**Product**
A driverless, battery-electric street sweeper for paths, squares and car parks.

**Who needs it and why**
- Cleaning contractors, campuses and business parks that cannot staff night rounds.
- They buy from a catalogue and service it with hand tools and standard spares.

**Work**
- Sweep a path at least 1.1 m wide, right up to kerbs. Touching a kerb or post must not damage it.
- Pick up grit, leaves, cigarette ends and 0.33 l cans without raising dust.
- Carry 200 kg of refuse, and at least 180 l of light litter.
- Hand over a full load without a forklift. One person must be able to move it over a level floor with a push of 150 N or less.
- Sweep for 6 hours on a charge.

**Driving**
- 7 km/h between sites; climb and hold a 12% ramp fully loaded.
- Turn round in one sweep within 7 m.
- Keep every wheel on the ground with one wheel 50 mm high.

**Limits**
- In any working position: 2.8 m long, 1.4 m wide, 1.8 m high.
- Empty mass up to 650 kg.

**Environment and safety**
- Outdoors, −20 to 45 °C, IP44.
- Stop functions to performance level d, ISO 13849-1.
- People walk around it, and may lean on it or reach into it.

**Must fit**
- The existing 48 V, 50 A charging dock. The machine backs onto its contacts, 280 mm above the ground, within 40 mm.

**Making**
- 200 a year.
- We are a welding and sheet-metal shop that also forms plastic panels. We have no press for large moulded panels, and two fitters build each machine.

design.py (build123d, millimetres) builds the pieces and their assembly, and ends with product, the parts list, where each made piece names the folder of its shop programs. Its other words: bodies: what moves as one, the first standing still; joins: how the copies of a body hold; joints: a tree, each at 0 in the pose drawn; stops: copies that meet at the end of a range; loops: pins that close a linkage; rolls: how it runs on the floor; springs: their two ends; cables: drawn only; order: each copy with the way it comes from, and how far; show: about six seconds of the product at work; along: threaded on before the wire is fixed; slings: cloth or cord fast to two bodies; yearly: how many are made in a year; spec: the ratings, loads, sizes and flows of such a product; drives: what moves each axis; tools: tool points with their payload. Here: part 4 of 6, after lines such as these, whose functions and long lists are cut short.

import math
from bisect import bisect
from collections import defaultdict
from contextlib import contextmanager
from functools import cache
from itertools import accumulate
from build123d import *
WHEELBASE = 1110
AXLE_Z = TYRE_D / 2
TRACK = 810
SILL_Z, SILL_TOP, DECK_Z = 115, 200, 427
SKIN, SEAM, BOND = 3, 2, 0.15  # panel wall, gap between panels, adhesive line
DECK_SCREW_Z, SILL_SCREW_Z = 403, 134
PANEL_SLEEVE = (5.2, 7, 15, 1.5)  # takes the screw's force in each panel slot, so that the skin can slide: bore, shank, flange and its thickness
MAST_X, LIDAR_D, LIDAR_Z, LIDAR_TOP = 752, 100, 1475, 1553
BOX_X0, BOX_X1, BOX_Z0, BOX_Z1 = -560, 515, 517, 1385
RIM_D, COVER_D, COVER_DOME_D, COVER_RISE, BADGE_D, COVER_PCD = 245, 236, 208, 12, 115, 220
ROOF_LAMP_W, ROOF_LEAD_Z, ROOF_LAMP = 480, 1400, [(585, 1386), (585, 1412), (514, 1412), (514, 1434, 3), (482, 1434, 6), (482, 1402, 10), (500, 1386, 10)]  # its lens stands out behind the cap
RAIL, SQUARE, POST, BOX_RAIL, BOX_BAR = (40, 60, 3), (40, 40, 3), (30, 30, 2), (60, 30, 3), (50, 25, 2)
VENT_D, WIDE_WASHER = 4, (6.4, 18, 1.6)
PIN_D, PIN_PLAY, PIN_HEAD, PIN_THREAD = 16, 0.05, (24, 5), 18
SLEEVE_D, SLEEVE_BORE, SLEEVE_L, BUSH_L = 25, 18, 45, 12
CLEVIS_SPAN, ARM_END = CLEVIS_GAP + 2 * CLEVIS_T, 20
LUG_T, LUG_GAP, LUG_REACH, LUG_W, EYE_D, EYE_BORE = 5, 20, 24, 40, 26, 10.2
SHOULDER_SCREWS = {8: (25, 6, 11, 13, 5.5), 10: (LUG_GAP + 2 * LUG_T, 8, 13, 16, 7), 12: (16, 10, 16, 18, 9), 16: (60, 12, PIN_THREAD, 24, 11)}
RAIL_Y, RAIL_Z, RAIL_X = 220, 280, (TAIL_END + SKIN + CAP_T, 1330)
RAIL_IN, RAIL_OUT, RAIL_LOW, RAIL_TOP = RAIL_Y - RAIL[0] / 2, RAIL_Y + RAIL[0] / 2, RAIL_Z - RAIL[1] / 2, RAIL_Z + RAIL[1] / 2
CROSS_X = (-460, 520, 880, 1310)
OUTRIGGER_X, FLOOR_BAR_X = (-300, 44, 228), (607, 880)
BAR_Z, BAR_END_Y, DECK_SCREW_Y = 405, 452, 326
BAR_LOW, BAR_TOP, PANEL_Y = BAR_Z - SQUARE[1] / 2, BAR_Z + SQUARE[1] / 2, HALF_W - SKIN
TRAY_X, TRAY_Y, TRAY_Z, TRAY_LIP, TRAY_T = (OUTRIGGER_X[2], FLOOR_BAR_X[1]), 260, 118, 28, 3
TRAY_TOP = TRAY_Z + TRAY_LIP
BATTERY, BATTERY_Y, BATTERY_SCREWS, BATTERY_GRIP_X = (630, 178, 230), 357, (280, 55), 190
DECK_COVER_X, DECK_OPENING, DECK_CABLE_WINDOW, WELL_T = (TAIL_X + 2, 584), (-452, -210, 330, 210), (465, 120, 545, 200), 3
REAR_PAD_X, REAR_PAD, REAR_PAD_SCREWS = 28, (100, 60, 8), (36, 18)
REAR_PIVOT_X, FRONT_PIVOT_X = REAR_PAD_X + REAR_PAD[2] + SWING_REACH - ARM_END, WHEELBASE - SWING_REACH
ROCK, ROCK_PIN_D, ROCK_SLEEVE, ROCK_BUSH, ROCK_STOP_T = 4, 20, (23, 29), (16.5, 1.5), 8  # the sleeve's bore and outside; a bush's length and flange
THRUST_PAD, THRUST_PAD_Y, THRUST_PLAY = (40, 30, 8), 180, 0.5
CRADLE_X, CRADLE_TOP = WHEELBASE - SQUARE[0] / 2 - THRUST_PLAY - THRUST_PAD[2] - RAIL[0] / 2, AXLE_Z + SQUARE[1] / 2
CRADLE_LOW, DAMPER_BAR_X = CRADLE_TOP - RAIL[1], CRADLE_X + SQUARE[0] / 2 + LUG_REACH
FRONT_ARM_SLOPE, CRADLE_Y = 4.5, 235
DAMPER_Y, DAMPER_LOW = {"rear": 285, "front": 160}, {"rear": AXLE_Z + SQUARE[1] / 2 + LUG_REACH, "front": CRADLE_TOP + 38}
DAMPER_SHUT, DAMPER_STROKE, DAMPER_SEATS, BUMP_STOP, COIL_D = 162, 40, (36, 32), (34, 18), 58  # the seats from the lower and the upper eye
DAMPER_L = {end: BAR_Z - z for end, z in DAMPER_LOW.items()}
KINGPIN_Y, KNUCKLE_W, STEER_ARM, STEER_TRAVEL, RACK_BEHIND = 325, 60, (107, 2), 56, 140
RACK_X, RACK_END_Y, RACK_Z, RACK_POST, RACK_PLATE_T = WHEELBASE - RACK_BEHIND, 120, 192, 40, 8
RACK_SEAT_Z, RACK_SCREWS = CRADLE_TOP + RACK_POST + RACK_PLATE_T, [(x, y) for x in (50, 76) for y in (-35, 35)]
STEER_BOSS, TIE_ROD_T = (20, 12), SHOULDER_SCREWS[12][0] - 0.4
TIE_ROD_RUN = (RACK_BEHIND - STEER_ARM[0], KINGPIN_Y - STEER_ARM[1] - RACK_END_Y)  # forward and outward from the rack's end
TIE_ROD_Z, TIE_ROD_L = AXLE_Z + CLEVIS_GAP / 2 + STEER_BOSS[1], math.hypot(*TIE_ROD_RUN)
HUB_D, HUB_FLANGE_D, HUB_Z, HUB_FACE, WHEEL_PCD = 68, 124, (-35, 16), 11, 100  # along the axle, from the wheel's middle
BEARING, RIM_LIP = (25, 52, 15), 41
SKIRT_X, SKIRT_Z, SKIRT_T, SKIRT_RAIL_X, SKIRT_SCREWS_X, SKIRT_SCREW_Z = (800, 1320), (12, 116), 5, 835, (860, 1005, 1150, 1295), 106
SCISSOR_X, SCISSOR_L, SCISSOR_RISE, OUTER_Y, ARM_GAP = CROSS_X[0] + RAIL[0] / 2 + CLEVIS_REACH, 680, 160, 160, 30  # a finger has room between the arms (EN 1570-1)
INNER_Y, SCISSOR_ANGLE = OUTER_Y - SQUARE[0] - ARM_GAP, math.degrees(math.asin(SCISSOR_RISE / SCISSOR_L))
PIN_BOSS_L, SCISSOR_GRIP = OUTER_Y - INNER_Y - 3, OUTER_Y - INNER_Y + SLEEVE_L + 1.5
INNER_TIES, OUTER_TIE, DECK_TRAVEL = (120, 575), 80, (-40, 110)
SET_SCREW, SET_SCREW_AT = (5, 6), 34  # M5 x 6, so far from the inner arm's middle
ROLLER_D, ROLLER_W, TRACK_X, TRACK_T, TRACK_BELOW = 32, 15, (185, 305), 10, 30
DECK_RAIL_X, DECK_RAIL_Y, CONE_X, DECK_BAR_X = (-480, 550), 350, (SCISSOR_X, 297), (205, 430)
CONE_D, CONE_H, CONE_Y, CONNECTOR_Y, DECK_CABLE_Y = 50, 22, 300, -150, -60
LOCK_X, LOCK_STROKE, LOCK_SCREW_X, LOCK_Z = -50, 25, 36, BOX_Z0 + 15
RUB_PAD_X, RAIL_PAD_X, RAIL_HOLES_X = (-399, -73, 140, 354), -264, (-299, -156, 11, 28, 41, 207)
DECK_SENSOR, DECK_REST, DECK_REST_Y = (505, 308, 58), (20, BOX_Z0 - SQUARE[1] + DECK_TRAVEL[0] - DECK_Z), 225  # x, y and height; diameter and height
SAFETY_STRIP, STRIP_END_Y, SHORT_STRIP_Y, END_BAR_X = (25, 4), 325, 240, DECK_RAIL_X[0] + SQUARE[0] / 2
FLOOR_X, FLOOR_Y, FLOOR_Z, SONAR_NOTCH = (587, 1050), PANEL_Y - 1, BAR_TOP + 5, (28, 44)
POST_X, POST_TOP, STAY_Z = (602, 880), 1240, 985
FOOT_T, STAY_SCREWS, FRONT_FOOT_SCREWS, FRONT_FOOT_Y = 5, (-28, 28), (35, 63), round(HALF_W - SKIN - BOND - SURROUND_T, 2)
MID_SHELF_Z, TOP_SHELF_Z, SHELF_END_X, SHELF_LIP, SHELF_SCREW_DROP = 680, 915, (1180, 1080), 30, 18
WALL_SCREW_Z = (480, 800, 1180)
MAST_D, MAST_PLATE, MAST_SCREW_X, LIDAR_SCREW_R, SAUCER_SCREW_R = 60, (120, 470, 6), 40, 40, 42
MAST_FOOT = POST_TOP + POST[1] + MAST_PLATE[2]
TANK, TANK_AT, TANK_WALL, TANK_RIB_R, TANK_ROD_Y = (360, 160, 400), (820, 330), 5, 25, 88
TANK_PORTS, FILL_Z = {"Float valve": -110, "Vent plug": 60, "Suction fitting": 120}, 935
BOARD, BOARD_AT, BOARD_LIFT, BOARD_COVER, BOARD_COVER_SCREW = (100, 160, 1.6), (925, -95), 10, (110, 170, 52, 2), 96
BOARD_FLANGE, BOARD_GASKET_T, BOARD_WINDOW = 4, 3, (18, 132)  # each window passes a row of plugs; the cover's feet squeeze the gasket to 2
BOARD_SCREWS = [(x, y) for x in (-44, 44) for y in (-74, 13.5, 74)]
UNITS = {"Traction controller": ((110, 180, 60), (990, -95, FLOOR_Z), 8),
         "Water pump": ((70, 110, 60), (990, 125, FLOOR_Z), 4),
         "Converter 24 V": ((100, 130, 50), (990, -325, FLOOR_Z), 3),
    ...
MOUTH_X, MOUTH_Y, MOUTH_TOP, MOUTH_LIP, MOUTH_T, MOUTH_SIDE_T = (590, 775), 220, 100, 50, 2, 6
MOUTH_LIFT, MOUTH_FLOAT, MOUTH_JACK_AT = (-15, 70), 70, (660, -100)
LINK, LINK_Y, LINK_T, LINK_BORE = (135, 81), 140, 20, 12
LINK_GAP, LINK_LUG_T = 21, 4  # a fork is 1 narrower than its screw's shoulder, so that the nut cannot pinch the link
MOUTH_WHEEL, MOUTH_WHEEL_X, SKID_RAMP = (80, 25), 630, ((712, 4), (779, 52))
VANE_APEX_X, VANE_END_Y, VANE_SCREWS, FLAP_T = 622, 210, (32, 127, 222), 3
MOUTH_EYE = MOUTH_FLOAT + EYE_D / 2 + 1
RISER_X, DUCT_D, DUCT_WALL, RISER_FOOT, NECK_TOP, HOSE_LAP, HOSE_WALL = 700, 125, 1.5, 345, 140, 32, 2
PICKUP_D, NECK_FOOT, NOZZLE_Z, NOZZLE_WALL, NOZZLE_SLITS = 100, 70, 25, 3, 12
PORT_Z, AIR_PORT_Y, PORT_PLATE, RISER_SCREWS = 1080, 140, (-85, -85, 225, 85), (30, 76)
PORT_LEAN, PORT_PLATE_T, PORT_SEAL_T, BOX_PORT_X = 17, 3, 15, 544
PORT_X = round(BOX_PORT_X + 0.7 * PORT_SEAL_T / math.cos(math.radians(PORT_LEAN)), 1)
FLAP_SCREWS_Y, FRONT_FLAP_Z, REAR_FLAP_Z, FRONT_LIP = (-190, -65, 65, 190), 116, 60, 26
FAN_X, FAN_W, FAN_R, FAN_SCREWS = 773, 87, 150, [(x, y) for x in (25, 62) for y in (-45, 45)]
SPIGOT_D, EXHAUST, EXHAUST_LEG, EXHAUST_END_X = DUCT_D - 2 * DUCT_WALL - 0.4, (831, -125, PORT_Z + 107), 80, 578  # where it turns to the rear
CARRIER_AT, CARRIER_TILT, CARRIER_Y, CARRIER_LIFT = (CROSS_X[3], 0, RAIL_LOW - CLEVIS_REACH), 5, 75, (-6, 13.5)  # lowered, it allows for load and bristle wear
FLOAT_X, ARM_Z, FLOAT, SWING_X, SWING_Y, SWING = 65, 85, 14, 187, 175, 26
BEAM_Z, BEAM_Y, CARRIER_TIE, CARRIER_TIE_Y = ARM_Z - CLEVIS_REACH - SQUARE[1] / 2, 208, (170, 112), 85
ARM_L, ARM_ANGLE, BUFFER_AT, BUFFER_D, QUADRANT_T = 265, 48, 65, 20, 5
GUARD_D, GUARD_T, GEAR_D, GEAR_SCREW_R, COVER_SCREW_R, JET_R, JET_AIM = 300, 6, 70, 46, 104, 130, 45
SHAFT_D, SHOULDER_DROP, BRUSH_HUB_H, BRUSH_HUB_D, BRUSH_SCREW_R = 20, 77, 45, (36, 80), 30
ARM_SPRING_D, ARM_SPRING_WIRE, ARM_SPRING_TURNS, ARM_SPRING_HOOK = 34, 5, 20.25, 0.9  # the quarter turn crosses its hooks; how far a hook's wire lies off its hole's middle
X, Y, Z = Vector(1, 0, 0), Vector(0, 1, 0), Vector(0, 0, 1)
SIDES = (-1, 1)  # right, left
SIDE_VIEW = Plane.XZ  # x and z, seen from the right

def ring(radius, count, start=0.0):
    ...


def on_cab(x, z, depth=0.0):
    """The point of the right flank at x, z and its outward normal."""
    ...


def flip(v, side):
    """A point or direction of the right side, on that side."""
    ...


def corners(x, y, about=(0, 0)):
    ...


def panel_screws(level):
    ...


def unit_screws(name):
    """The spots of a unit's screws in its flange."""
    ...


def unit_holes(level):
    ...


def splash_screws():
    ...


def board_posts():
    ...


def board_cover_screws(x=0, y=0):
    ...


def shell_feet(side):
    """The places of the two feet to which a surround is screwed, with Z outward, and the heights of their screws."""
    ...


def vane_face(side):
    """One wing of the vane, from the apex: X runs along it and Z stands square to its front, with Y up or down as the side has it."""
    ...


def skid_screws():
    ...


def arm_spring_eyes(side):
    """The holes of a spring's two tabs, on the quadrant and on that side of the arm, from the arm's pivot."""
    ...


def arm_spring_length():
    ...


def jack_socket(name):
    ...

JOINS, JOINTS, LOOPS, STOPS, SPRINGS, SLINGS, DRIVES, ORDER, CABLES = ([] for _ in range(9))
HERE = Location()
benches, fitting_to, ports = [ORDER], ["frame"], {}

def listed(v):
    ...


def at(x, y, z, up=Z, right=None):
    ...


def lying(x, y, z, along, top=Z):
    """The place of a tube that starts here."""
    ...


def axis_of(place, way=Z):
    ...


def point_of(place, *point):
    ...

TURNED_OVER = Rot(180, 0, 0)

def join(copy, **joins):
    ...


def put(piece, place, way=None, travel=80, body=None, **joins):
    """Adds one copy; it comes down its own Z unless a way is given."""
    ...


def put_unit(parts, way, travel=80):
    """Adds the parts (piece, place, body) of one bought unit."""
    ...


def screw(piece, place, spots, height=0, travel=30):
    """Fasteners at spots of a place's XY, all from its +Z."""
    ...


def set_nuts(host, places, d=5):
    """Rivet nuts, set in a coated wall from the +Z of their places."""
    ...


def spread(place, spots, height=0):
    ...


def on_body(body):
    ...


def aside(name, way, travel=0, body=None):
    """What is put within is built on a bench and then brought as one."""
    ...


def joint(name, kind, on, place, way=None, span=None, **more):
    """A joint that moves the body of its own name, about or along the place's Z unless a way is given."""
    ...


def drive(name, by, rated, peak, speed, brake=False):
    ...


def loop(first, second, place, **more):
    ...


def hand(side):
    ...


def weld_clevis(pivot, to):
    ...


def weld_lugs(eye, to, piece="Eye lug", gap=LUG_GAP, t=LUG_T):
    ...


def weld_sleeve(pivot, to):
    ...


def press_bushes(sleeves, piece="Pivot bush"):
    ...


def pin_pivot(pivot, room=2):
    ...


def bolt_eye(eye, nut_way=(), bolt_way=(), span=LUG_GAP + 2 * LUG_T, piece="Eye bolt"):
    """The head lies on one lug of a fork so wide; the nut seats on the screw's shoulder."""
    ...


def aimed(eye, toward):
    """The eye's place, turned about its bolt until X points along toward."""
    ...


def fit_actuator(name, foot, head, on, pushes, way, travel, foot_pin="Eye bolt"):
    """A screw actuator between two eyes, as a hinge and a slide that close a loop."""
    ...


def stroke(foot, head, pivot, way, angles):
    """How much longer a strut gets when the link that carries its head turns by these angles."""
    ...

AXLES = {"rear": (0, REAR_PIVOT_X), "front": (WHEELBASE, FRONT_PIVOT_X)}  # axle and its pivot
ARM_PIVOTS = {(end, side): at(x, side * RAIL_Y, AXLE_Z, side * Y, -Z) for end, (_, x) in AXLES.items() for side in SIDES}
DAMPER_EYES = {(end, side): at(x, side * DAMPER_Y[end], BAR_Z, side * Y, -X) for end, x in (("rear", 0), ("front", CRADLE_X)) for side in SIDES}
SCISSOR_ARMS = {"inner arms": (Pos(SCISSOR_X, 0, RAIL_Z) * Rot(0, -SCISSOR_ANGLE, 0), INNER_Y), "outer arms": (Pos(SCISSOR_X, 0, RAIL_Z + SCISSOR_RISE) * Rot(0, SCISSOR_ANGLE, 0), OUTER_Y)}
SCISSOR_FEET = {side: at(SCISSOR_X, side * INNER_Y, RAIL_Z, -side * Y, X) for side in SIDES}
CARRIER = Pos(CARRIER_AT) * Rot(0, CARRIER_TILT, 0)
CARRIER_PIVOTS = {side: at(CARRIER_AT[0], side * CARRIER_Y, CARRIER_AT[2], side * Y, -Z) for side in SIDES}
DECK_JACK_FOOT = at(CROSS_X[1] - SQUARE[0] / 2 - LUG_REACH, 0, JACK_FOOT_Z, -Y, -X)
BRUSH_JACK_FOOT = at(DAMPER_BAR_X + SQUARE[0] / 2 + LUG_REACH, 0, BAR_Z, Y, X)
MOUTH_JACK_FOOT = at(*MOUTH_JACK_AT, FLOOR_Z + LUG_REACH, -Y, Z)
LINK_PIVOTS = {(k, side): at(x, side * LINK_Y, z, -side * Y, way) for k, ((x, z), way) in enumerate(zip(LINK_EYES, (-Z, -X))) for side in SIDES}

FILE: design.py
def weld_frame():
    """MAG welded in a jig, reamed, then powder coated."""
    rails = {-1: put("Frame rail", lying(RAIL_X[0], -RAIL_Y, RAIL_Z, X))}
    crosses = [put("Cross member", lying(x, -RAIL_IN, RAIL_Z, Y), Y, weld=rails[-1]) for x in CROSS_X]
    rails[1] = put("Frame rail", lying(RAIL_X[0], RAIL_Y, RAIL_Z, X), Y, weld=crosses)
    stubs = {}
    for side, rail in rails.items():
        put("Rail cap", at(RAIL_X[0], side * RAIL_Y, RAIL_Z, -X, Y), weld=rail)
        for end in AXLES:
            pivot = ARM_PIVOTS[end, side]
            weld_clevis(pivot, put("Hanger", at(pivot.position.X, side * RAIL_Y, RAIL_LOW, -Z, X), weld=rail))
        weld_clevis(SCISSOR_FEET[side], crosses[0])
        weld_clevis(CARRIER_PIVOTS[side], crosses[3])
        put("Roller track", at(0, side * (RAIL_IN - TRACK_T / 2) + TRACK_T / 2, RAIL_Z, -Y, X), -side * Y, weld=rail)
        for x in (*OUTRIGGER_X, *FLOOR_BAR_X, DAMPER_BAR_X):
            stubs[x, side] = put("Stub post", at(x, side * RAIL_Y, RAIL_TOP, Z, -side * X), weld=rail)
    weld_lugs(DECK_JACK_FOOT, put("Jack post", at(CROSS_X[1], 0, RAIL_LOW, -Z, X), weld=crosses[1]))
    for eye in LINK_PIVOTS.values():
        weld_lugs(eye, crosses[2], "Link eye", LINK_GAP, LINK_LUG_T)
    put("Contact bracket", Pos(0, 0, RAIL_Z), -X, weld=crosses[0])
    put("Well plate", at(CROSS_X[0] - WELL_T / 2, 0, 0, X, Y), Z, weld=crosses[0])
    decking, trays, heads = {}, {}, {}
    bars = [put("Floor bar", lying(x, -BAR_END_Y, BAR_Z, Y), Z, weld=[stubs[x, side] for side in SIDES]) for x in FLOOR_BAR_X]
    nose = put("Damper bar", lying(DAMPER_BAR_X, FOOT_T - FRONT_FOOT_Y, BAR_Z, Y), Z, weld=[stubs[DAMPER_BAR_X, side] for side in SIDES])
    weld_lugs(BRUSH_JACK_FOOT, nose)
    for side, rail in rails.items():
        outriggers = decking[side] = [put("Outrigger", lying(x, side * RAIL_IN, BAR_Z, side * Y), Z, weld=stubs[x, side]) for x in OUTRIGGER_X]
        weld_lugs(DAMPER_EYES["rear", side], outriggers[1])
        weld_lugs(DAMPER_EYES["front", side], nose)
        put("Bar cap", at(FLOOR_BAR_X[1], side * BAR_END_Y, BAR_Z, side * Y, X), weld=bars[1])
        walls = [put("Bulkhead", at(x - side * TRAY_T / 2, 0, 0, side * X, side * Y), side * Y, 240, weld=[rail, over]) for x, over in zip(TRAY_X, (outriggers[2], bars[1]))]
        trays[side] = put("Battery tray", at(sum(TRAY_X) / 2, 0, TRAY_Z, Z, side * X), -Z, weld=walls)
    floor = put("Tower floor", Pos(0, 0, BAR_TOP), weld=bars)
    weld_lugs(MOUTH_JACK_FOOT, floor)
    put("Tank seat", Pos(*TANK_AT, FLOOR_Z), weld=floor)
    posts = {side: [put(piece, at(x, side * RAIL_Y, FLOOR_Z, Z, Y), weld=floor) for piece, x in zip(("Rear post", "Front post"), POST_X)] for side in SIDES}
    for side in SIDES:
        heads[side] = put("Head bar", lying(POST_X[0] - POST[0] / 2, side * RAIL_Y, POST_TOP + POST[1] / 2, X), Z, weld=posts[side])
        stay = put("Shell stay", lying(POST_X[0] + POST[0], side * (RAIL_Y - POST[0] / 2), STAY_Z, side * Y), X, weld=posts[side][0])
        for piece, (place, _), under in zip(("Stay foot", "Front foot"), shell_feet(side), (stay, nose)):
            put(piece, place, weld=under)
    put("Floor lead entry", HERE, press=floor)
    put("Riser collar", Pos(RISER_X, 0, FLOOR_Z), glue=floor)
    set_nuts(nose, spread(HERE, splash_screws(), BAR_TOP))
    for side in SIDES:
        for x, outrigger in zip(OUTRIGGER_X, decking[side]):
            set_nuts(outrigger, [Pos(x, side * DECK_SCREW_Y, BAR_TOP)])
        set_nuts(trays[side], on_flank(side, PANEL_Y, panel_screws(SILL_SCREW_Z)))
        set_nuts(heads[side], [Pos(MAST_X + k * MAST_SCREW_X, side * RAIL_Y, POST_TOP + POST[1]) for k in SIDES])
        set_nuts(posts[side][0], [at(FLOOR_X[0], side * RAIL_Y, z, -X) for z in WALL_SCREW_Z])
        for x, post in zip(POST_X, posts[side]):
            set_nuts(post, [at(x, side * (RAIL_Y - POST[0] / 2), level - SHELF_SCREW_DROP, -side * Y) for level in (MID_SHELF_Z, TOP_SHELF_Z)])


def damper_eyes(end, side):
    top = aimed(DAMPER_EYES[end, side], Z)
    return top * Pos(-DAMPER_L[end], 0, 0), top


def fit_dampers(end):
    """Two coil-overs stand on the axle."""
    for side in SIDES:
        (low, top), name = damper_eyes(end, side), f"{end} {hand(side)} damper"
        seats, bump = [point_of(low, DAMPER_SEATS[0], 0, 0), point_of(top, -DAMPER_SEATS[1], 0, 0)], DAMPER_L[end] - DAMPER_SHUT
        with aside(name, Z, 60):
            put_unit([("Damper body", low, name), ("Damper rod", top, name + " rod"), ("Bump stop", Pos(seats[1] - Z * BUMP_STOP[1]), name + " rod")], Z)
            spring = put(f"{end.title()} spring", Pos(seats[0]), -Z, 180, body=name)
            collar = put("Spring collar", Pos(seats[0] - Z * 8), -Z, 55, body=name)
        bolt_eye(low if end == "rear" else low * TURNED_OVER)
        joint(name + " rod", "hinge", "frame", top)
        joint(name, "slide", name + " rod", low, Z, (bump - DAMPER_STROKE, bump), holds_by=[spring, collar])
        loop(f"{end} axle", name, low)
        SPRINGS.append({"copy": spring, "from": [name, listed(seats[0])], "to": [name + " rod", listed(seats[1])]})


def hang_axle(end):
    for side in SIDES:
        pin_pivot(ARM_PIVOTS[end, side])
        bolt_eye(damper_eyes(end, side)[1], [Z * 60, X * 200])


def wheel_place(end, side):
    return at(AXLES[end][0], side * TRACK / 2, AXLE_Z, side * Y, X)


def fit_rear_axle():
    joint("rear axle", "hinge", "frame", at(REAR_PIVOT_X, 0, AXLE_Z, Y))  # the dampers end its travel
    with aside("rear axle", -Z, 330, "rear axle"):
        case, *shafts = put_unit([("Transaxle case", Pos(0, 0, AXLE_Z))] + [("Half shaft", wheel_place("rear", side), f"rear {hand(side)} wheel") for side in SIDES], Z)
        for side, shaft in zip(SIDES, shafts):
            pad_place = at(REAR_PAD_X, side * RAIL_Y, AXLE_Z, X, Y)
            with aside(f"rear {hand(side)} arm", X, 60):
                pivot = ARM_PIVOTS["rear", side]
                arm = put("Swing arm", lying(*(pivot.position + X * ARM_END), -X))
                put("Axle pad", pad_place, -X, weld=arm)
                press_bushes([weld_sleeve(pivot, arm)])
            screw("Mounting screw, thread lock", pad_place, corners(*REAR_PAD_SCREWS), REAR_PAD[2])
            joint(f"rear {hand(side)} wheel", "hinge", "rear axle", wheel_place("rear", side), Y)
            drive(f"rear {hand(side)} wheel", [case, shaft], 70, 160, 770, brake=True)  # one motor and a differential drive both
        fit_dampers("rear")
    hang_axle("rear")


def fit_front_beam(place):
    """The beam with both knuckles."""
    kingpins = {side: at(WHEELBASE, side * KINGPIN_Y, AXLE_Z, Z, -side * Y) for side in SIDES}
    beam = put("Front beam", lying(WHEELBASE, -KINGPIN_Y - ARM_END, AXLE_Z, Y))
    sleeves, middle = [weld_sleeve(kingpin, beam) for kingpin in kingpins.values()], put("Rocker sleeve", place, travel=50, weld=beam)
    put("Rack plate", Pos(RACK_X, 0, RACK_SEAT_Z - RACK_PLATE_T), weld=put("Rack post", Pos(WHEELBASE, 0, CRADLE_TOP), weld=beam))
    press_bushes(sleeves)
    press_bushes([(middle, place)], "Rocker bush")
    for side, kingpin in kingpins.items():
        knuckle, wheel, hub_place = f"{hand(side)} knuckle", f"front {hand(side)} wheel", wheel_place("front", side)
        with aside(knuckle, side * Y, 70, knuckle):
            fork = put(f"{hand(side).title()} knuckle", kingpin)
            put("Stub axle", hub_place, weld=fork)
            put("Steering boss", Pos(WHEELBASE - STEER_ARM[0], side * (KINGPIN_Y - STEER_ARM[1]), TIE_ROD_Z - STEER_BOSS[1]), weld=fork)
        with on_body(knuckle):
            pin_pivot(kingpin)
            with aside(f"{hand(side)} hub", side * Y, 85):
                hub = put("Front hub", hub_place, body=wheel)
                for z, way in ((HUB_Z[0], -side * Y), (HUB_Z[1] - BEARING[2], side * Y)):
                    if z > 0:
                        put("Bearing spacer", hub_place, travel=55)
                    _, outer = put_unit([("Hub bearing 2RS inner ring", hub_place * Pos(0, 0, z)), ("Hub bearing 2RS outer ring", hub_place * Pos(0, 0, z), wheel)], way, 20)
                    join(outer, press=hub)
            put("Hub washer", hub_place * Pos(0, 0, HUB_Z[1]), travel=30)
            put("Hub nut", hub_place * Pos(0, 0, HUB_Z[1] + 6), travel=30)
        joint(knuckle, "hinge", "front beam", kingpin)
        joint(wheel, "hinge", knuckle, hub_place, Y)
    return beam


def fit_steering():
    rack_place = Pos(RACK_X, 0, RACK_Z)
    rack = put_unit([("Steering rack case", rack_place), ("Steering rack bar", rack_place, "steering")], Z)
    screw("Mounting screw, thread lock", Pos(RACK_X, 0, RACK_SEAT_Z), RACK_SCREWS, 8)
    joint("steering", "slide", "front beam", rack_place, Y, (-STEER_TRAVEL, STEER_TRAVEL))
    drive("steering", rack, 1000, 2000, 60)
    for side in SIDES:
        knuckle, tie = f"{hand(side)} knuckle", f"{hand(side)} tie rod"
        inner = at(RACK_X, side * RACK_END_Y, TIE_ROD_Z, Z, X * TIE_ROD_RUN[0] + Y * side * TIE_ROD_RUN[1])
        put("Tie rod", inner * Pos(0, 0, 0.2), body=tie)
        for x, body in ((0, "steering"), (TIE_ROD_L, knuckle)):
            put("Shoulder screw, thread lock", inner * Pos(x, 0, SHOULDER_SCREWS[12][0]), travel=35, body=body)
        joint(tie, "hinge", "steering", inner)
        loop(knuckle, tie, inner * Pos(TIE_ROD_L, 0, 0))


def fit_front_axle():
    rocker, stops = at(WHEELBASE, 0, AXLE_Z, X, Y), {}
    joint("front axle", "hinge", "frame", at(FRONT_PIVOT_X, 0, AXLE_Z, -Y))
    joint("front beam", "hinge", "front axle", rocker, span=(-ROCK, ROCK), holds_by="load")
    with aside("front axle", -Z, 360, "front axle"):
        cradle, sleeves = put("Cradle bar", lying(CRADLE_X, -CRADLE_Y, CRADLE_TOP - RAIL[1] / 2, Y)), []
        put("Rocker pin", rocker, travel=60, weld=cradle)
        for side in SIDES:
            pivot = ARM_PIVOTS["front", side]
            arm = put("Front swing arm", Pos(pivot.position) * Rot(0, FRONT_ARM_SLOPE, 0) * lying(-ARM_END, 0, 0, X), -X, weld=cradle)
            sleeves.append(weld_sleeve(pivot, arm))
            weld_lugs(at(CRADLE_X, side * DAMPER_Y["front"], DAMPER_LOW["front"], Y, Z), cradle, "Damper lug")
            stops[side] = put("Rocker stop", flank(side, RAIL_Y - ROCK_STOP_T / 2, ROCK_STOP_T), Z, weld=cradle)
            put("Skirt rail", at((SKIRT_RAIL_X + SKIRT_X[1]) / 2, side * (RAIL_OUT - 2), CRADLE_LOW, Z, side * X), -Z, weld=cradle)
        press_bushes(sleeves)
        for side in SIDES:
            put("Thrust pad", lying(CRADLE_X + (RAIL[0] + THRUST_PAD[2]) / 2, side * THRUST_PAD_Y - THRUST_PAD[0] / 2, AXLE_Z, Y, X), X, glue=cradle)
        with aside("front beam", [X * 85, Z * 120], body="front beam"):
            beam = fit_front_beam(rocker)
        shoulder = SLEEVE_L / 2 + ROCK_BUSH[1] + 0.2
        put("Hub washer", rocker * Pos(0, 0, shoulder), travel=35)
        put("Hub nut", rocker * Pos(0, 0, shoulder + 6), travel=30)
        with on_body("front beam"):
            fit_steering()
        STOPS.extend({"joint": "front beam", "at": side * ROCK, "between": [beam, stop]} for side, stop in stops.items())
        fit_dampers("front")
        for side in SIDES:
            face = RAIL_OUT - 2
            put("Guide skirt", flank(side, face, SKIRT_T), side * Y, 40)
            put("Skirt strap", flank(side, face + SKIRT_T, 3), side * Y, 40)
            flank_screws("Locking strap screw", side, face + SKIRT_T + 3, [(x, SKIRT_SCREW_Z) for x in SKIRT_SCREWS_X])
    hang_axle("front")


def flank(side, y, t):
    """The place of a flat piece drawn in side view, with its inner face y from the middle."""
    return SIDE_VIEW.offset(y if side < 0 else -y - t).location


def on_flank(side, y, spots):
    return [at(x, side * y, z, side * Y) for x, z in spots]


def flank_screws(piece, side, y, spots):
    return put_unit([(piece, place) for place in on_flank(side, y, spots)], side * Y, 20)


def screw_panel(side, y, spots):
    """A sleeve in each slot, and a screw that draws it against the frame."""
    flank_screws("Panel sleeve", side, y, spots)
    flank_screws("Locking skin screw", side, y + PANEL_SLEEVE[3], spots)


def fit_wheels():
    for end in AXLES:
        for side in SIDES:
            place = wheel_place(end, side)
            with on_body(f"{end} {hand(side)} wheel"):
                put_unit([("Rim", place), ("Tyre", place)], side * Y, 120)
                screw("Wheel bolt, thread lock", place, ring(WHEEL_PCD / 2, 4), HUB_FACE + 4, 40)
                cover = put("Wheel cover", place * Pos(0, 0, RIM_LIP))
                screw("Wheel cover screw", place, ring(COVER_PCD / 2, 4, 45), RIM_LIP + SKIN)
                put("Hub badge", place * Pos(0, 0, RIM_LIP + COVER_RISE + SKIN), glue=cover)


def scissor_pivot(body, x, side):
    """So far along a scissor arm, with Z outward."""
    frame, y = SCISSOR_ARMS[body]
    return frame * at(x, side * y, 0, side * Y, X)


def pin_boss_place(side):
    """With Y, and so the set screw, upward."""
    return scissor_pivot("inner arms", SCISSOR_L / 2, side) * Rot(0, 0, 180 * (side > 0))


def fit_rollers(body, track_body):
    for side in SIDES:
        roller, place = f"{hand(side)} {body.split()[0]} roller", scissor_pivot(body, SCISSOR_L, side) * Pos(0, 0, SLEEVE_L / 2)
        put_unit([("Roller stud", place, body), ("Roller", place, roller)], [side * Y * 45, Z * 150])
        joint(roller, "hinge", body, place)
        loop(track_body, roller, place * Pos(0, 0, ROLLER_W / 2), type="slot", along=[1, 0, 0])


def fit_scissor():
    """Two arm frames cross on the centre pins; a roller on each free end runs in a track."""
    (inner, _), (outer, _) = SCISSOR_ARMS.values()
    head = inner * at(INNER_TIES[1], 0, -SQUARE[1] / 2 - LUG_REACH, -Y, -Z)

    def weld_arms(body, ties, tie_piece):
        frame, y = SCISSOR_ARMS[body]
        arms = {-1: put("Scissor arm", frame * lying(-ARM_END, -y, 0, X))}
        bars = [put(tie_piece, frame * lying(x, SQUARE[0] / 2 - y, 0, Y), Y, weld=arms[-1]) for x in ties]
        arms[1] = put("Scissor arm", frame * lying(-ARM_END, y, 0, X), Y, weld=bars)
        sleeves = [weld_sleeve(scissor_pivot(body, 0, side), arm) for side, arm in arms.items()]
        if body == "inner arms":
            weld_lugs(head, bars[1])
            for side, arm in arms.items():
                put("Pin boss", pin_boss_place(side), travel=50, weld=arm)
        else:
            sleeves += [weld_sleeve(scissor_pivot(body, SCISSOR_L / 2, side), arm) for side, arm in arms.items()]
        for side, arm in arms.items():
            put("Roller boss", scissor_pivot(body, SCISSOR_L, side), travel=50, weld=arm)
        press_bushes(sleeves)

    joint("inner arms", "hinge", "frame", inner, -Y)
    joint("outer arms", "hinge", "inner arms", inner * Pos(SCISSOR_L / 2, 0, 0), Y)
    joint("deck", "hinge", "outer arms", outer, Y)
    with aside("scissor", [X * 70, Z * 260], body="inner arms"):
        weld_arms("inner arms", INNER_TIES, "Inner tie")
        with aside("outer arms", Z, 300, "outer arms"):
            weld_arms("outer arms", [OUTER_TIE], "Outer tie")
        for side in SIDES:
            centre = pin_boss_place(side) * Pos(0, 0, -SLEEVE_L / 2)
            put("Scissor pin", centre * Pos(0, 0, SCISSOR_GRIP), travel=SCISSOR_GRIP + PIN_THREAD + 2)
            put("Set screw, thread lock", pin_boss_place(side) * at(0, (PIN_D - PIN_PLAY) / 2 + SET_SCREW[1], SET_SCREW_AT, Y), travel=40)
            put("Pivot nut", centre * TURNED_OVER, travel=20)
        fit_rollers("outer arms", "frame")
    for side in SIDES:
        pin_pivot(SCISSOR_FEET[side])
    copies, line = fit_actuator("Deck actuator", DECK_JACK_FOOT, head, "frame", "inner arms", [Vector(-18, 0, -22), -Z * 300], 0, "Load pin")
    angles = [math.degrees(math.asin((SCISSOR_RISE + rise) / SCISSOR_L)) - SCISSOR_ANGLE for rise in DECK_TRAVEL]
    joint("deck actuator", "slide", "deck actuator case", head, line.normalized(), stroke(DECK_JACK_FOOT, head, inner, -Y, angles))
    drive("deck actuator", copies, 8000, 10000, 6, brake=True)
    with aside("deck cover", Z, 120):
        cover = put("Deck cover", HERE)
        put("Deck edge guard", Pos(0, 0, DECK_Z), press=cover)
    for side in SIDES:
        set_nuts(cover, on_flank(side, PANEL_Y, panel_screws(DECK_SCREW_Z)))
    screw("Locking panel screw", HERE, [(x, side * DECK_SCREW_Y) for x in OUTRIGGER_X for side in SIDES], DECK_Z)
    return cover


def fit_deck_sensor(cover):
    sensor, spots = Pos(*DECK_SENSOR[:2], DECK_Z), [(side * LOCK_SCREW_X, 0) for side in SIDES]
    set_nuts(cover, spread(sensor, spots))
    put("Deck sensor", sensor)
    screw("Locking strap screw", sensor, spots, 6)


def fit_deck():
    level, half = BOX_Z0 - SQUARE[1] / 2, DECK_RAIL_Y - SQUARE[0] / 2
    pivots = [at(SCISSOR_X, side * OUTER_Y, RAIL_Z + SCISSOR_RISE, side * Y, -Z) for side in SIDES]
    with aside("deck", Z, 150, "deck"):
        rails = {-1: put("Deck rail", lying(DECK_RAIL_X[0], -DECK_RAIL_Y, level, X))}
        bars = [put(piece, lying(x, -half, level, Y), Y, weld=rails[-1]) for piece, spots in (("Cone bar", CONE_X), ("Deck bar", DECK_BAR_X), ("Deck end bar", [END_BAR_X])) for x in spots]
        rails[1] = put("Deck rail", lying(DECK_RAIL_X[0], DECK_RAIL_Y, level, X), Y, weld=bars)
        for side, pivot in zip(SIDES, pivots):
            weld_clevis(pivot, bars[0])
            put("Roller track", at(0, side * (INNER_Y + SLEEVE_L / 2 + ROLLER_W / 2 + 1) + TRACK_T / 2, RAIL_Z + SCISSOR_RISE, -Y, X), -Z, weld=bars[1:3])
        for side, rail in rails.items():
            for x in CONE_X:
                put("Locating cone", Pos(x, side * CONE_Y, BOX_Z0))
                put("Mounting screw, thread lock", at(x, side * CONE_Y, BOX_Z0 - SQUARE[2], -Z), travel=60)
            for x in (x + k * 11 for x in RUB_PAD_X for k in SIDES):
                put("Rub pad", lying(x, side * (DECK_RAIL_Y + SQUARE[0] / 2), level, side * Y), glue=rail)
            put("Rail pad", lying(RAIL_PAD_X, side * (DECK_RAIL_Y + SQUARE[0] / 2), level, side * Y), glue=rail)
            lock, place = f"{hand(side)} box lock", at(LOCK_X, side * DECK_RAIL_Y, BOX_Z0, Z, side * X)
            tip = at(LOCK_X, side * (DECK_RAIL_Y + 30), LOCK_Z, side * Y)
            for x, way in zip(DECK_RAIL_X, (-X, X)):
                put("Tube plug", lying(x, side * DECK_RAIL_Y, level, way), travel=20, press=rail)
            set_nuts(rail, spread(place, [(k * LOCK_SCREW_X, 0) for k in SIDES]))
            drive(lock, put_unit([("Lock case", place), ("Lock bolt", tip, lock)], Z), 100, 150, 25)
            screw("Locking strap screw", place, [(k * LOCK_SCREW_X, 0) for k in SIDES], 8)
            joint(lock, "slide", "deck", tip, span=(0, LOCK_STROKE))
        for x, bar, way in ((DECK_BAR_X[0], bars[2], -X), (CONE_X[1], bars[1], X)):
            put("Cable bush", at(x, DECK_CABLE_Y, level, way) * Pos(0, 0, SQUARE[0] / 2), travel=50, press=bar)
        contacts = at(DECK_BAR_X[1], CONNECTOR_Y, BOX_Z0, Z, Y)
        set_nuts(bars[3], spread(contacts, [(k * LOCK_SCREW_X, 0) for k in SIDES]))
        put("Deck contacts", contacts)
        screw("Locking strap screw", contacts, [(k * LOCK_SCREW_X, 0) for k in SIDES], 6)
        under = BOX_Z0 - SQUARE[1]
        for x, bar in zip(CONE_X, bars):
            seat, spots = at(x, 0, under, -Z, X), [(0, side * DECK_REST_Y) for side in SIDES]
            set_nuts(bar, spread(seat, spots))
            screw("Deck rest", seat, spots)
        for side, rail in rails.items():
            put("Safety strip", at(sum(DECK_RAIL_X) / 2, side * DECK_RAIL_Y, under, -Z, X), glue=rail)
            for x, bar in zip((*CONE_X, DECK_BAR_X[0]), bars):
                put("Short safety strip", at(x, side * (SHORT_STRIP_Y + STRIP_END_Y) / 2, under, -Z, Y), glue=bar)
        for x, bar in zip((DECK_BAR_X[1], END_BAR_X), bars[3:]):
            put("Cross safety strip", at(x, 0, under, -Z, Y), glue=bar)
    with on_body("deck"):
        for pivot in pivots:
            pin_pivot(pivot)
    fit_rollers("inner arms", "deck")


def weld_mouth(head):
    """Returns the neck and the lugs in which the mouth hangs."""
    hood = put("Mouth hood", HERE)
    neck, lugs = put("Mouth neck", Pos(RISER_X, 0, NECK_FOOT), weld=hood), weld_lugs(head, hood, "Mouth lug")
    vane, front = put("Mouth vane", HERE, -Z, weld=hood), at(MOUTH_X[1], 0, 0, X, Y)
    for side in SIDES:
        put("Mouth side", flank(side, MOUTH_Y - MOUTH_SIDE_T, MOUTH_SIDE_T), side * Y, weld=hood)
        for y in (LINK_Y - LINK_GAP / 2 - LINK_LUG_T, LINK_Y + LINK_GAP / 2):
            put("Link lug", flank(side, y, LINK_LUG_T), Z, weld=hood)
    for side in SIDES:
        wheel, axle = f"{hand(side)} mouth wheel", at(MOUTH_WHEEL_X, side * MOUTH_Y, MOUTH_WHEEL[0] / 2 + 1, side * Y)
        put("Mouth skid", flank(side, MOUTH_Y, 10), side * Y)
        flank_screws("Wide washer", side, MOUTH_Y + 10, skid_screws())
        flank_screws("Skid screw, thread lock", side, MOUTH_Y + 10 + WIDE_WASHER[2], skid_screws())
        put("Mouth wheel", axle, body=wheel)
        put("Wheel pin, thread lock", axle * Pos(0, 0, SHOULDER_SCREWS[10][0]), travel=47)
        joint(wheel, "hinge", "mouth", axle, Y)
        face, spots = vane_face(side).location, [(s, 0) for s in VANE_SCREWS]
        set_nuts(vane, spread(face, spots))
        put("Rear flap", face if side > 0 else face * Pos(0, 0, FLAP_T) * TURNED_OVER, [axis_of(face) * 2, -Z * 90])
        put("Vane strap", face * Pos(0, 0, FLAP_T), -Z)
        screw("Locking strap screw", face, spots, FLAP_T + 3, 20)
    spots = [(y, FRONT_FLAP_Z) for y in FLAP_SCREWS_Y]
    set_nuts(hood, spread(front, spots))
    put("Front flap", front)
    put("Flap strap", front * Pos(0, 0, FLAP_T))
    screw("Locking strap screw", front, spots, FLAP_T + 3)
    put("Nozzle", Pos(RISER_X, 0, 0), -Z, 100, clamp=neck)
    return neck, lugs


def fit_mouth_links():
    for (k, side), eye in LINK_PIVOTS.items():
        link, end = f"{hand(side)} {('lower', 'upper')[k]} link", Pos(-LINK[0], 0, -LINK[1]) * eye
        place = aimed(eye, end.position - eye.position) * Pos(0, 0, -LINK_T / 2)
        with aside(link, axis_of(place, X) * -1, 80, link):
            bar = put("Mouth link", place)
            for x in (0, math.hypot(*LINK)):
                put("Link bush", place * Pos(x, 0, 0), travel=25, press=bar)
        bolt_eye(end * TURNED_OVER, span=LINK_GAP + 2 * LINK_LUG_T)
        joint(link, "hinge", "frame", eye, Y)
        if (k, side) == (0, -1):
            joint("mouth", "hinge", link, end, Y)
        else:
            loop("mouth", link, end)


def fit_mouth():
    foot, head = aimed(MOUTH_JACK_FOOT, -Z), at(*MOUTH_JACK_AT, MOUTH_TOP + MOUTH_EYE, -Y, Z)
    jack = put_unit([("Mouth actuator case", foot, "mouth actuator case"), ("Mouth actuator rod", aimed(head, -Z), "mouth actuator")], -Z, 330)
    bolt_eye(foot, [Z * 80, -X * 30], [Z * 80])
    ports["Mouth actuator"] = ("mouth actuator case", foot * Location(Plane(jack_socket("Mouth actuator") + X * 8, z_dir=X)))
    hose = put("Suction hose", Pos(RISER_X, 0, NECK_TOP - HOSE_LAP), -Z, 300, clamp="Riser-1")
    with aside("mouth", -Z, 320, "mouth"):
        neck, lugs = weld_mouth(head)
        fit_mouth_links()
    join(hose, clamp=neck)
    SLINGS.append([hose, "frame", "mouth"])
    for eye in LINK_PIVOTS.values():
        bolt_eye(eye, span=LINK_GAP + 2 * LINK_LUG_T)
    with on_body("mouth float"):
        pin = bolt_eye(head, [-X * 100], [-X * 100])
    joint("mouth actuator case", "hinge", "frame", foot)
    joint("mouth actuator", "slide", "mouth actuator case", head, Z, MOUTH_LIFT, after={"mouth float.slide": 0})  # it lifts with its pin at the top of the slots
    drive("mouth actuator", jack, 500, 750, 15, brake=True)
    joint("mouth float", "turn-slide", "mouth", head, -Z, (0, MOUTH_FLOAT), about=[0, 1, 0], holds_by="load", after={"mouth actuator": 0})
    loop("mouth float", "mouth actuator", head)
    STOPS.extend({"joint": "mouth float.slide", "at": rise, "between": [lugs[0], pin]} for rise in (0, MOUTH_FLOAT))


def port_face(x, z):
    """A leaning port face, with Z toward the tower: x is y, y is up."""
    return Pos(x, 0, z) * Rot(0, -PORT_LEAN, 0) * at(0, 0, 0, X, Y)


def port_plate(face, start):
    """A port plate so far from that face, with its holes in line with the ducts."""
    return face * Pos(0, -(start + PORT_PLATE_T / 2) * math.tan(math.radians(PORT_LEAN)), start)


def fit_units(level, shelf=None):
    """The floor is tapped; a shelf has rivet nuts."""
    if shelf:
        set_nuts(shelf, spread(HERE, unit_holes(level), level))
    for name, (_, place, _) in UNITS.items():
        if place[2] == level:
            put(name, Pos(place))
            screw("Locking panel screw" if shelf else "Locking plate screw", HERE, unit_screws(name), level + 3, 70)


def screw_shelf(level):
    for side in SIDES:
        put_unit([("Locking panel screw", at(x, side * (RAIL_Y - POST[0] / 2 - 2), level - SHELF_SCREW_DROP, -side * Y)) for x in POST_X], [-side * Y * 20, -Z * 30, -X * 400])


def fit_tower():
    for side in SIDES:
        tray = at(sum(TRAY_X) / 2, side * BATTERY_Y, TRAY_TOP - TRAY_T, Z, side * X)
        put("Battery", tray * Pos(0, 0, TRAY_T), side * Y, 220)
        screw("Mounting screw, thread lock", tray * TURNED_OVER, corners(*BATTERY_SCREWS))
    fit_units(FLOOR_Z)
    with aside("upper shelf", X, 650):
        shelf = put("Upper shelf", HERE)
        put("Upper edge guard", Pos(0, 0, TOP_SHELF_Z), press=shelf)
        set_nuts(shelf, spread(Pos(RISER_X, 0, TOP_SHELF_Z), corners(*RISER_SCREWS)))
        fit_units(TOP_SHELF_Z, shelf)
    screw_shelf(TOP_SHELF_Z)
    fan_place, rotor = Pos(FAN_X, AIR_PORT_Y, PORT_Z), at(FAN_X + FAN_W - 6, AIR_PORT_Y, PORT_Z, -X)
    fan = put_unit([("Fan case", fan_place), ("Fan impeller", rotor, "fan")], [Z * 5, -Y * 110, Z * 400])
    screw("Locking plate screw", at(FAN_X, AIR_PORT_Y, TOP_SHELF_Z - 2, -Z, X), FAN_SCREWS, travel=50)
    joint("fan", "hinge", "frame", rotor)
    drive("fan", fan, 2.1, 4.2, 33000)
    with aside("middle shelf", X, 650):
        shelf, board = put("Middle shelf", HERE), Pos(*BOARD_AT, MID_SHELF_Z - 2 + BOARD_LIFT)
        for x, y in board_posts():
            put("Board standoff", Pos(x, y, MID_SHELF_Z - 2), -Z, 15, press=shelf)
        put("Actuator board", board)
        screw("Board screw", board, BOARD_SCREWS, BOARD[2])
        lid = Pos(*BOARD_AT, MID_SHELF_Z)
        set_nuts(shelf, spread(lid, board_cover_screws()))
        put("Board gasket", lid, glue=shelf)
        cover = put("Board cover", lid)
        screw("Locking strap screw", lid, board_cover_screws(), BOARD_GASKET_T + 2)
        for piece in ("Rear entry strip", "Front entry strip"):
            put(piece, HERE, travel=20, press=cover)
        put("Middle edge guard", Pos(0, 0, MID_SHELF_Z), press=shelf)
        fit_units(MID_SHELF_Z, shelf)
    screw_shelf(MID_SHELF_Z)
    with aside("riser", Z, 1100):
        riser = put("Riser", at(RISER_X, 0, RISER_FOOT, Z, X))
        put("Riser flange", Pos(RISER_X, 0, TOP_SHELF_Z), -Z, 700, weld=riser)
        spout = put("Port tube", at(PORT_X, 0, PORT_Z, X, Z), -X, weld=riser)
    screw("Locking panel screw", Pos(RISER_X, 0, TOP_SHELF_Z), corners(*RISER_SCREWS), 3)
    duct = put("Air duct", at(PORT_X, AIR_PORT_Y, PORT_Z, X, Z), -X, 260)  # the fan's spigots slip into it and into the exhaust
    with aside("exhaust", [-Y * 16, Z * 200]):
        x, y, z = EXHAUST
        bend = put("Exhaust bend", at(x, y + EXHAUST_LEG, z, -Y, X))
        put("Exhaust pipe", at(EXHAUST_END_X, y, z, X, -Y), -X, weld=bend)
    join(bend, glue=fan[0])  # a slip joint, set in duct sealant
    tank, top = Pos(*TANK_AT, FLOOR_Z), TANK[2] + 8
    with aside("tank", [Z * 6, Y * 200]):
        vessel = put("Water tank", tank)
        for piece, x in TANK_PORTS.items():
            put(piece, tank * Pos(x, 0, TANK[2]), travel=TANK[2], press=vessel)
    screw("Tank rod", tank, [(0, side * TANK_ROD_Y) for side in SIDES], top + 9, 20)
    put("Tank bar", tank * Pos(0, 0, TANK[2]), travel=50)
    screw("Tank nut", tank, [(0, side * TANK_ROD_Y) for side in SIDES], top)
    screw("Tank nut", tank * TURNED_OVER, [(0, side * TANK_ROD_Y) for side in SIDES], FLOOR_Z - BAR_TOP, 15)
    wall = at(FLOOR_X[0], 0, 0, -X, -Y)
    with aside("back wall", -X, 80):
        put("Grommet", wall * Pos(0, ROOF_LEAD_Z, 0) * TURNED_OVER, press=put("Back wall", wall * Pos(0, 0, 2) * Rot(0, 180, 0)))
        put("Fill coupling", wall * Pos(-TANK_AT[1], FILL_Z, 2))
        put("Ring nut", wall * Pos(-TANK_AT[1], FILL_Z, 0) * TURNED_OVER)
    screw("Locking panel screw", wall, [(side * RAIL_Y, z) for side in SIDES for z in WALL_SCREW_Z], 2)
    face = port_face(PORT_X, PORT_Z)
    put("Port seal", face * Pos(0, 0, -PORT_SEAL_T), -X, glue=put("Port plate", port_plate(face, 0), -X, glue=[spout, duct]))
    put("Roof lamp", HERE, -X, glue="Back wall-1")
    with aside("mast", Z, 60):
        mast = put("Mast", Pos(MAST_X, 0, MAST_FOOT), weld=put("Mast plate", Pos(MAST_X, 0, MAST_FOOT - MAST_PLATE[2])))
        put("Lidar flange", Pos(MAST_X, 0, LIDAR_Z - 5), weld=mast)
    screw("Locking strap screw", Pos(MAST_X, 0, MAST_FOOT), corners(MAST_SCREW_X, RAIL_Y))
    put("Lidar", Pos(MAST_X, 0, LIDAR_Z))
    screw("Locking strap screw", at(MAST_X, 0, LIDAR_Z - 5, -Z, X), ring(LIDAR_SCREW_R, 3))

def brush_arm(side):
    """The place of an arm's pivot, with X along the arm."""
    return CARRIER * Pos(SWING_X, side * SWING_Y, ARM_Z) * Rot(0, 0, side * ARM_ANGLE)


def brush_guard(side):
    """On top of the guard, at the spindle."""
    return brush_arm(side) * Pos(ARM_L, 0, SQUARE[1] / 2 + GUARD_T)


def fit_buffer(pivot, body):
    """The buffer that runs in a quadrant's slot."""
    buffer = put("Swing buffer", pivot * Pos(BUFFER_AT, 0, SLEEVE_L / 2), travel=18, body=body)
    put("Shoulder screw, thread lock", pivot * Pos(BUFFER_AT, 0, SLEEVE_L / 2 + SHOULDER_SCREWS[12][0]), travel=35, body=body)
    return buffer


def fit_brush_arm(side):
    """The arm with its guard, gearmotor and brush."""
    pivot, guard, up, brush = brush_arm(side), brush_guard(side), axis_of(CARRIER), f"{hand(side)} brush"
    hub = guard * Pos(0, 0, -SHOULDER_DROP - BRUSH_HUB_H)
    arm = put("Brush arm", pivot * lying(-ARM_END, 0, 0, X))
    sleeve = weld_sleeve(pivot, arm)
    put("Stop boss", pivot * TURNED_OVER * Pos(BUFFER_AT, 0, 0), travel=50, weld=arm)
    for k in SIDES:
        put("Spring tab", pivot * at(*(arm_spring_eyes(k)[1] - k * Z * LUG_T / 2), k * Z, k * Y), axis_of(pivot, k * Y), weld=arm)
    disc_copy = put("Brush guard", guard * Pos(0, 0, -GUARD_T), weld=arm)
    press_bushes([sleeve])
    motor = put_unit([("Gearmotor case", guard), ("Gearmotor shaft", guard, brush)], up, 130)
    screw("Flange screw, thread lock", guard, ring(GEAR_SCREW_R, 4, 45), 8)
    put("Motor cover", guard, travel=90)
    screw("Locking plate screw", guard, ring(COVER_SCREW_R, 3), 1.5)
    put("Water jet", guard * Pos(JET_R, 0, -GUARD_T), -up, 30)
    put("Safety edge", guard, glue=disc_copy)
    with on_body(brush):
        put("Brush key", hub * Pos(9.5, 0, 7), axis_of(hub, X), 20)
        put("Brush hub", hub, -up, 50)
        put("Brush washer", hub * TURNED_OVER)
        screw("Mounting screw, thread lock", hub * TURNED_OVER, [(0, 0)], 3)
        put("Brush", hub, -up, 30)
        screw("Wide washer", hub * TURNED_OVER, ring(BRUSH_SCREW_R, 3, 60), 15)
        screw("Brush screw, thread lock", hub * TURNED_OVER, ring(BRUSH_SCREW_R, 3, 60), 15 + WIDE_WASHER[2])
    joint(brush, "hinge", f"{hand(side)} brush arm", guard, up * -side)
    drive(brush, motor, 7, 14, 720)


def fit_brushes():
    head, up = CARRIER * at(CARRIER_TIE[0] - SQUARE[0] / 2 - LUG_REACH, 0, CARRIER_TIE[1], Y, -X), axis_of(CARRIER)
    floats, float_stops = {side: CARRIER * at(FLOAT_X, side * SWING_Y, ARM_Z, -side * Y, X) for side in SIDES}, {}
    with aside("brush carrier", X, 200, "brush carrier"):
        beam, sleeves = put("Carrier beam", CARRIER * lying(FLOAT_X, -BEAM_Y, BEAM_Z, Y)), []
        plates = [put("Carrier plate", CARRIER * flank(side, CARRIER_Y - 4, 8), side * Y, 150, weld=beam) for side in SIDES]
        tie = put("Carrier tie", CARRIER * lying(CARRIER_TIE[0], -CARRIER_TIE_Y, CARRIER_TIE[1], Y), travel=180, weld=plates)
        weld_lugs(head, tie)
        for (side, pivot), cheek in zip(floats.items(), plates):
            sleeves.append(weld_sleeve(CARRIER_PIVOTS[side], cheek))
            clevis = weld_clevis(aimed(pivot, up), beam)
            float_stops[side] = put("Float quadrant", pivot * Rot(0, 0, side * FLOAT / 2) * Pos(0, 0, CLEVIS_SPAN / 2), travel=30, weld=clevis)
        press_bushes(sleeves)
        for side in SIDES:
            for tube, x, y, z in ((beam, FLOAT_X, BEAM_Y, BEAM_Z), (tie, CARRIER_TIE[0], CARRIER_TIE_Y, CARRIER_TIE[1])):
                put("Tube plug", CARRIER * lying(x, side * y, z, side * Y), travel=20, press=tube)
    for side in SIDES:
        pin_pivot(CARRIER_PIVOTS[side])
    joint("brush carrier", "hinge", "frame", CARRIER, -Y)
    copies, line = fit_actuator("Brush actuator", BRUSH_JACK_FOOT, head, "frame", "brush carrier", Z, 80)
    joint("brush actuator", "slide", "brush actuator case", head, line.normalized(), stroke(BRUSH_JACK_FOOT, head, CARRIER, -Y, CARRIER_LIFT))
    drive("brush actuator", copies, 3000, 3600, 8, brake=True)
    for side, pivot in floats.items():
        link_body, arm_body, swing = f"{hand(side)} brush link", f"{hand(side)} brush arm", CARRIER * Pos(SWING_X, side * SWING_Y, ARM_Z)
        with aside(link_body, axis_of(CARRIER, X), 120, link_body):
            link = put("Float link", CARRIER * lying(FLOAT_X - ARM_END, side * SWING_Y, ARM_Z, X))
            sleeve = weld_sleeve(pivot, link)
            put("Stop boss", pivot * Pos(BUFFER_AT, 0, 0), travel=50, weld=link)
            swing_stop = put("Swing quadrant", brush_arm(side) * TURNED_OVER * Pos(0, 0, CLEVIS_SPAN / 2), weld=weld_clevis(swing, link))
            for k in SIDES:
                put("Spring tab", brush_arm(side) * at(*(arm_spring_eyes(k)[0] - Y * LUG_T / 2), Y, Z), up, 45, weld=swing_stop)
            press_bushes([sleeve])
        with on_body("brush carrier"):
            pin_pivot(pivot, 28)
        buffer = fit_buffer(pivot, link_body)
        joint(link_body, "hinge", "brush carrier", pivot, -Y, (0, FLOAT), holds_by="load")
        STOPS.extend({"joint": link_body, "at": angle, "between": [buffer, float_stops[side]]} for angle in (0, FLOAT))
        with aside(arm_body, axis_of(brush_arm(side), X), 120, arm_body):
            fit_brush_arm(side)
        with on_body(link_body):
            pin_pivot(swing)
        buffer = fit_buffer(brush_arm(side) * TURNED_OVER, arm_body)
        for k in SIDES:
            anchor, lug = (point_of(brush_arm(side), *eye) for eye in arm_spring_eyes(k))
            along = (lug - anchor).normalized()
            ends = [anchor + along * (ARM_SPRING_HOOK + reach) for reach in (0, arm_spring_length())]
            spring = put("Arm spring", at(*ends[0], along, up.cross(along)), [axis_of(brush_arm(side), k * Y) * 30, -up * 40], body=link_body)
            SPRINGS.append({"copy": spring, "from": [link_body, listed(ends[0])], "to": [arm_body, listed(ends[1])]})
        joint(arm_body, "hinge", link_body, swing, up * -side, (-SWING, SWING))
        STOPS.extend({"joint": arm_body, "at": angle, "between": [buffer, swing_stop]} for angle in (-SWING, SWING))


def on_skin(x, z, side, lift=0.0):
    """A place on the cab's flank, with Z outward."""
    point, normal = (flip(v, side) for v in on_cab(x, z))
    return at(*(point + normal * lift), normal, Z.cross(normal))
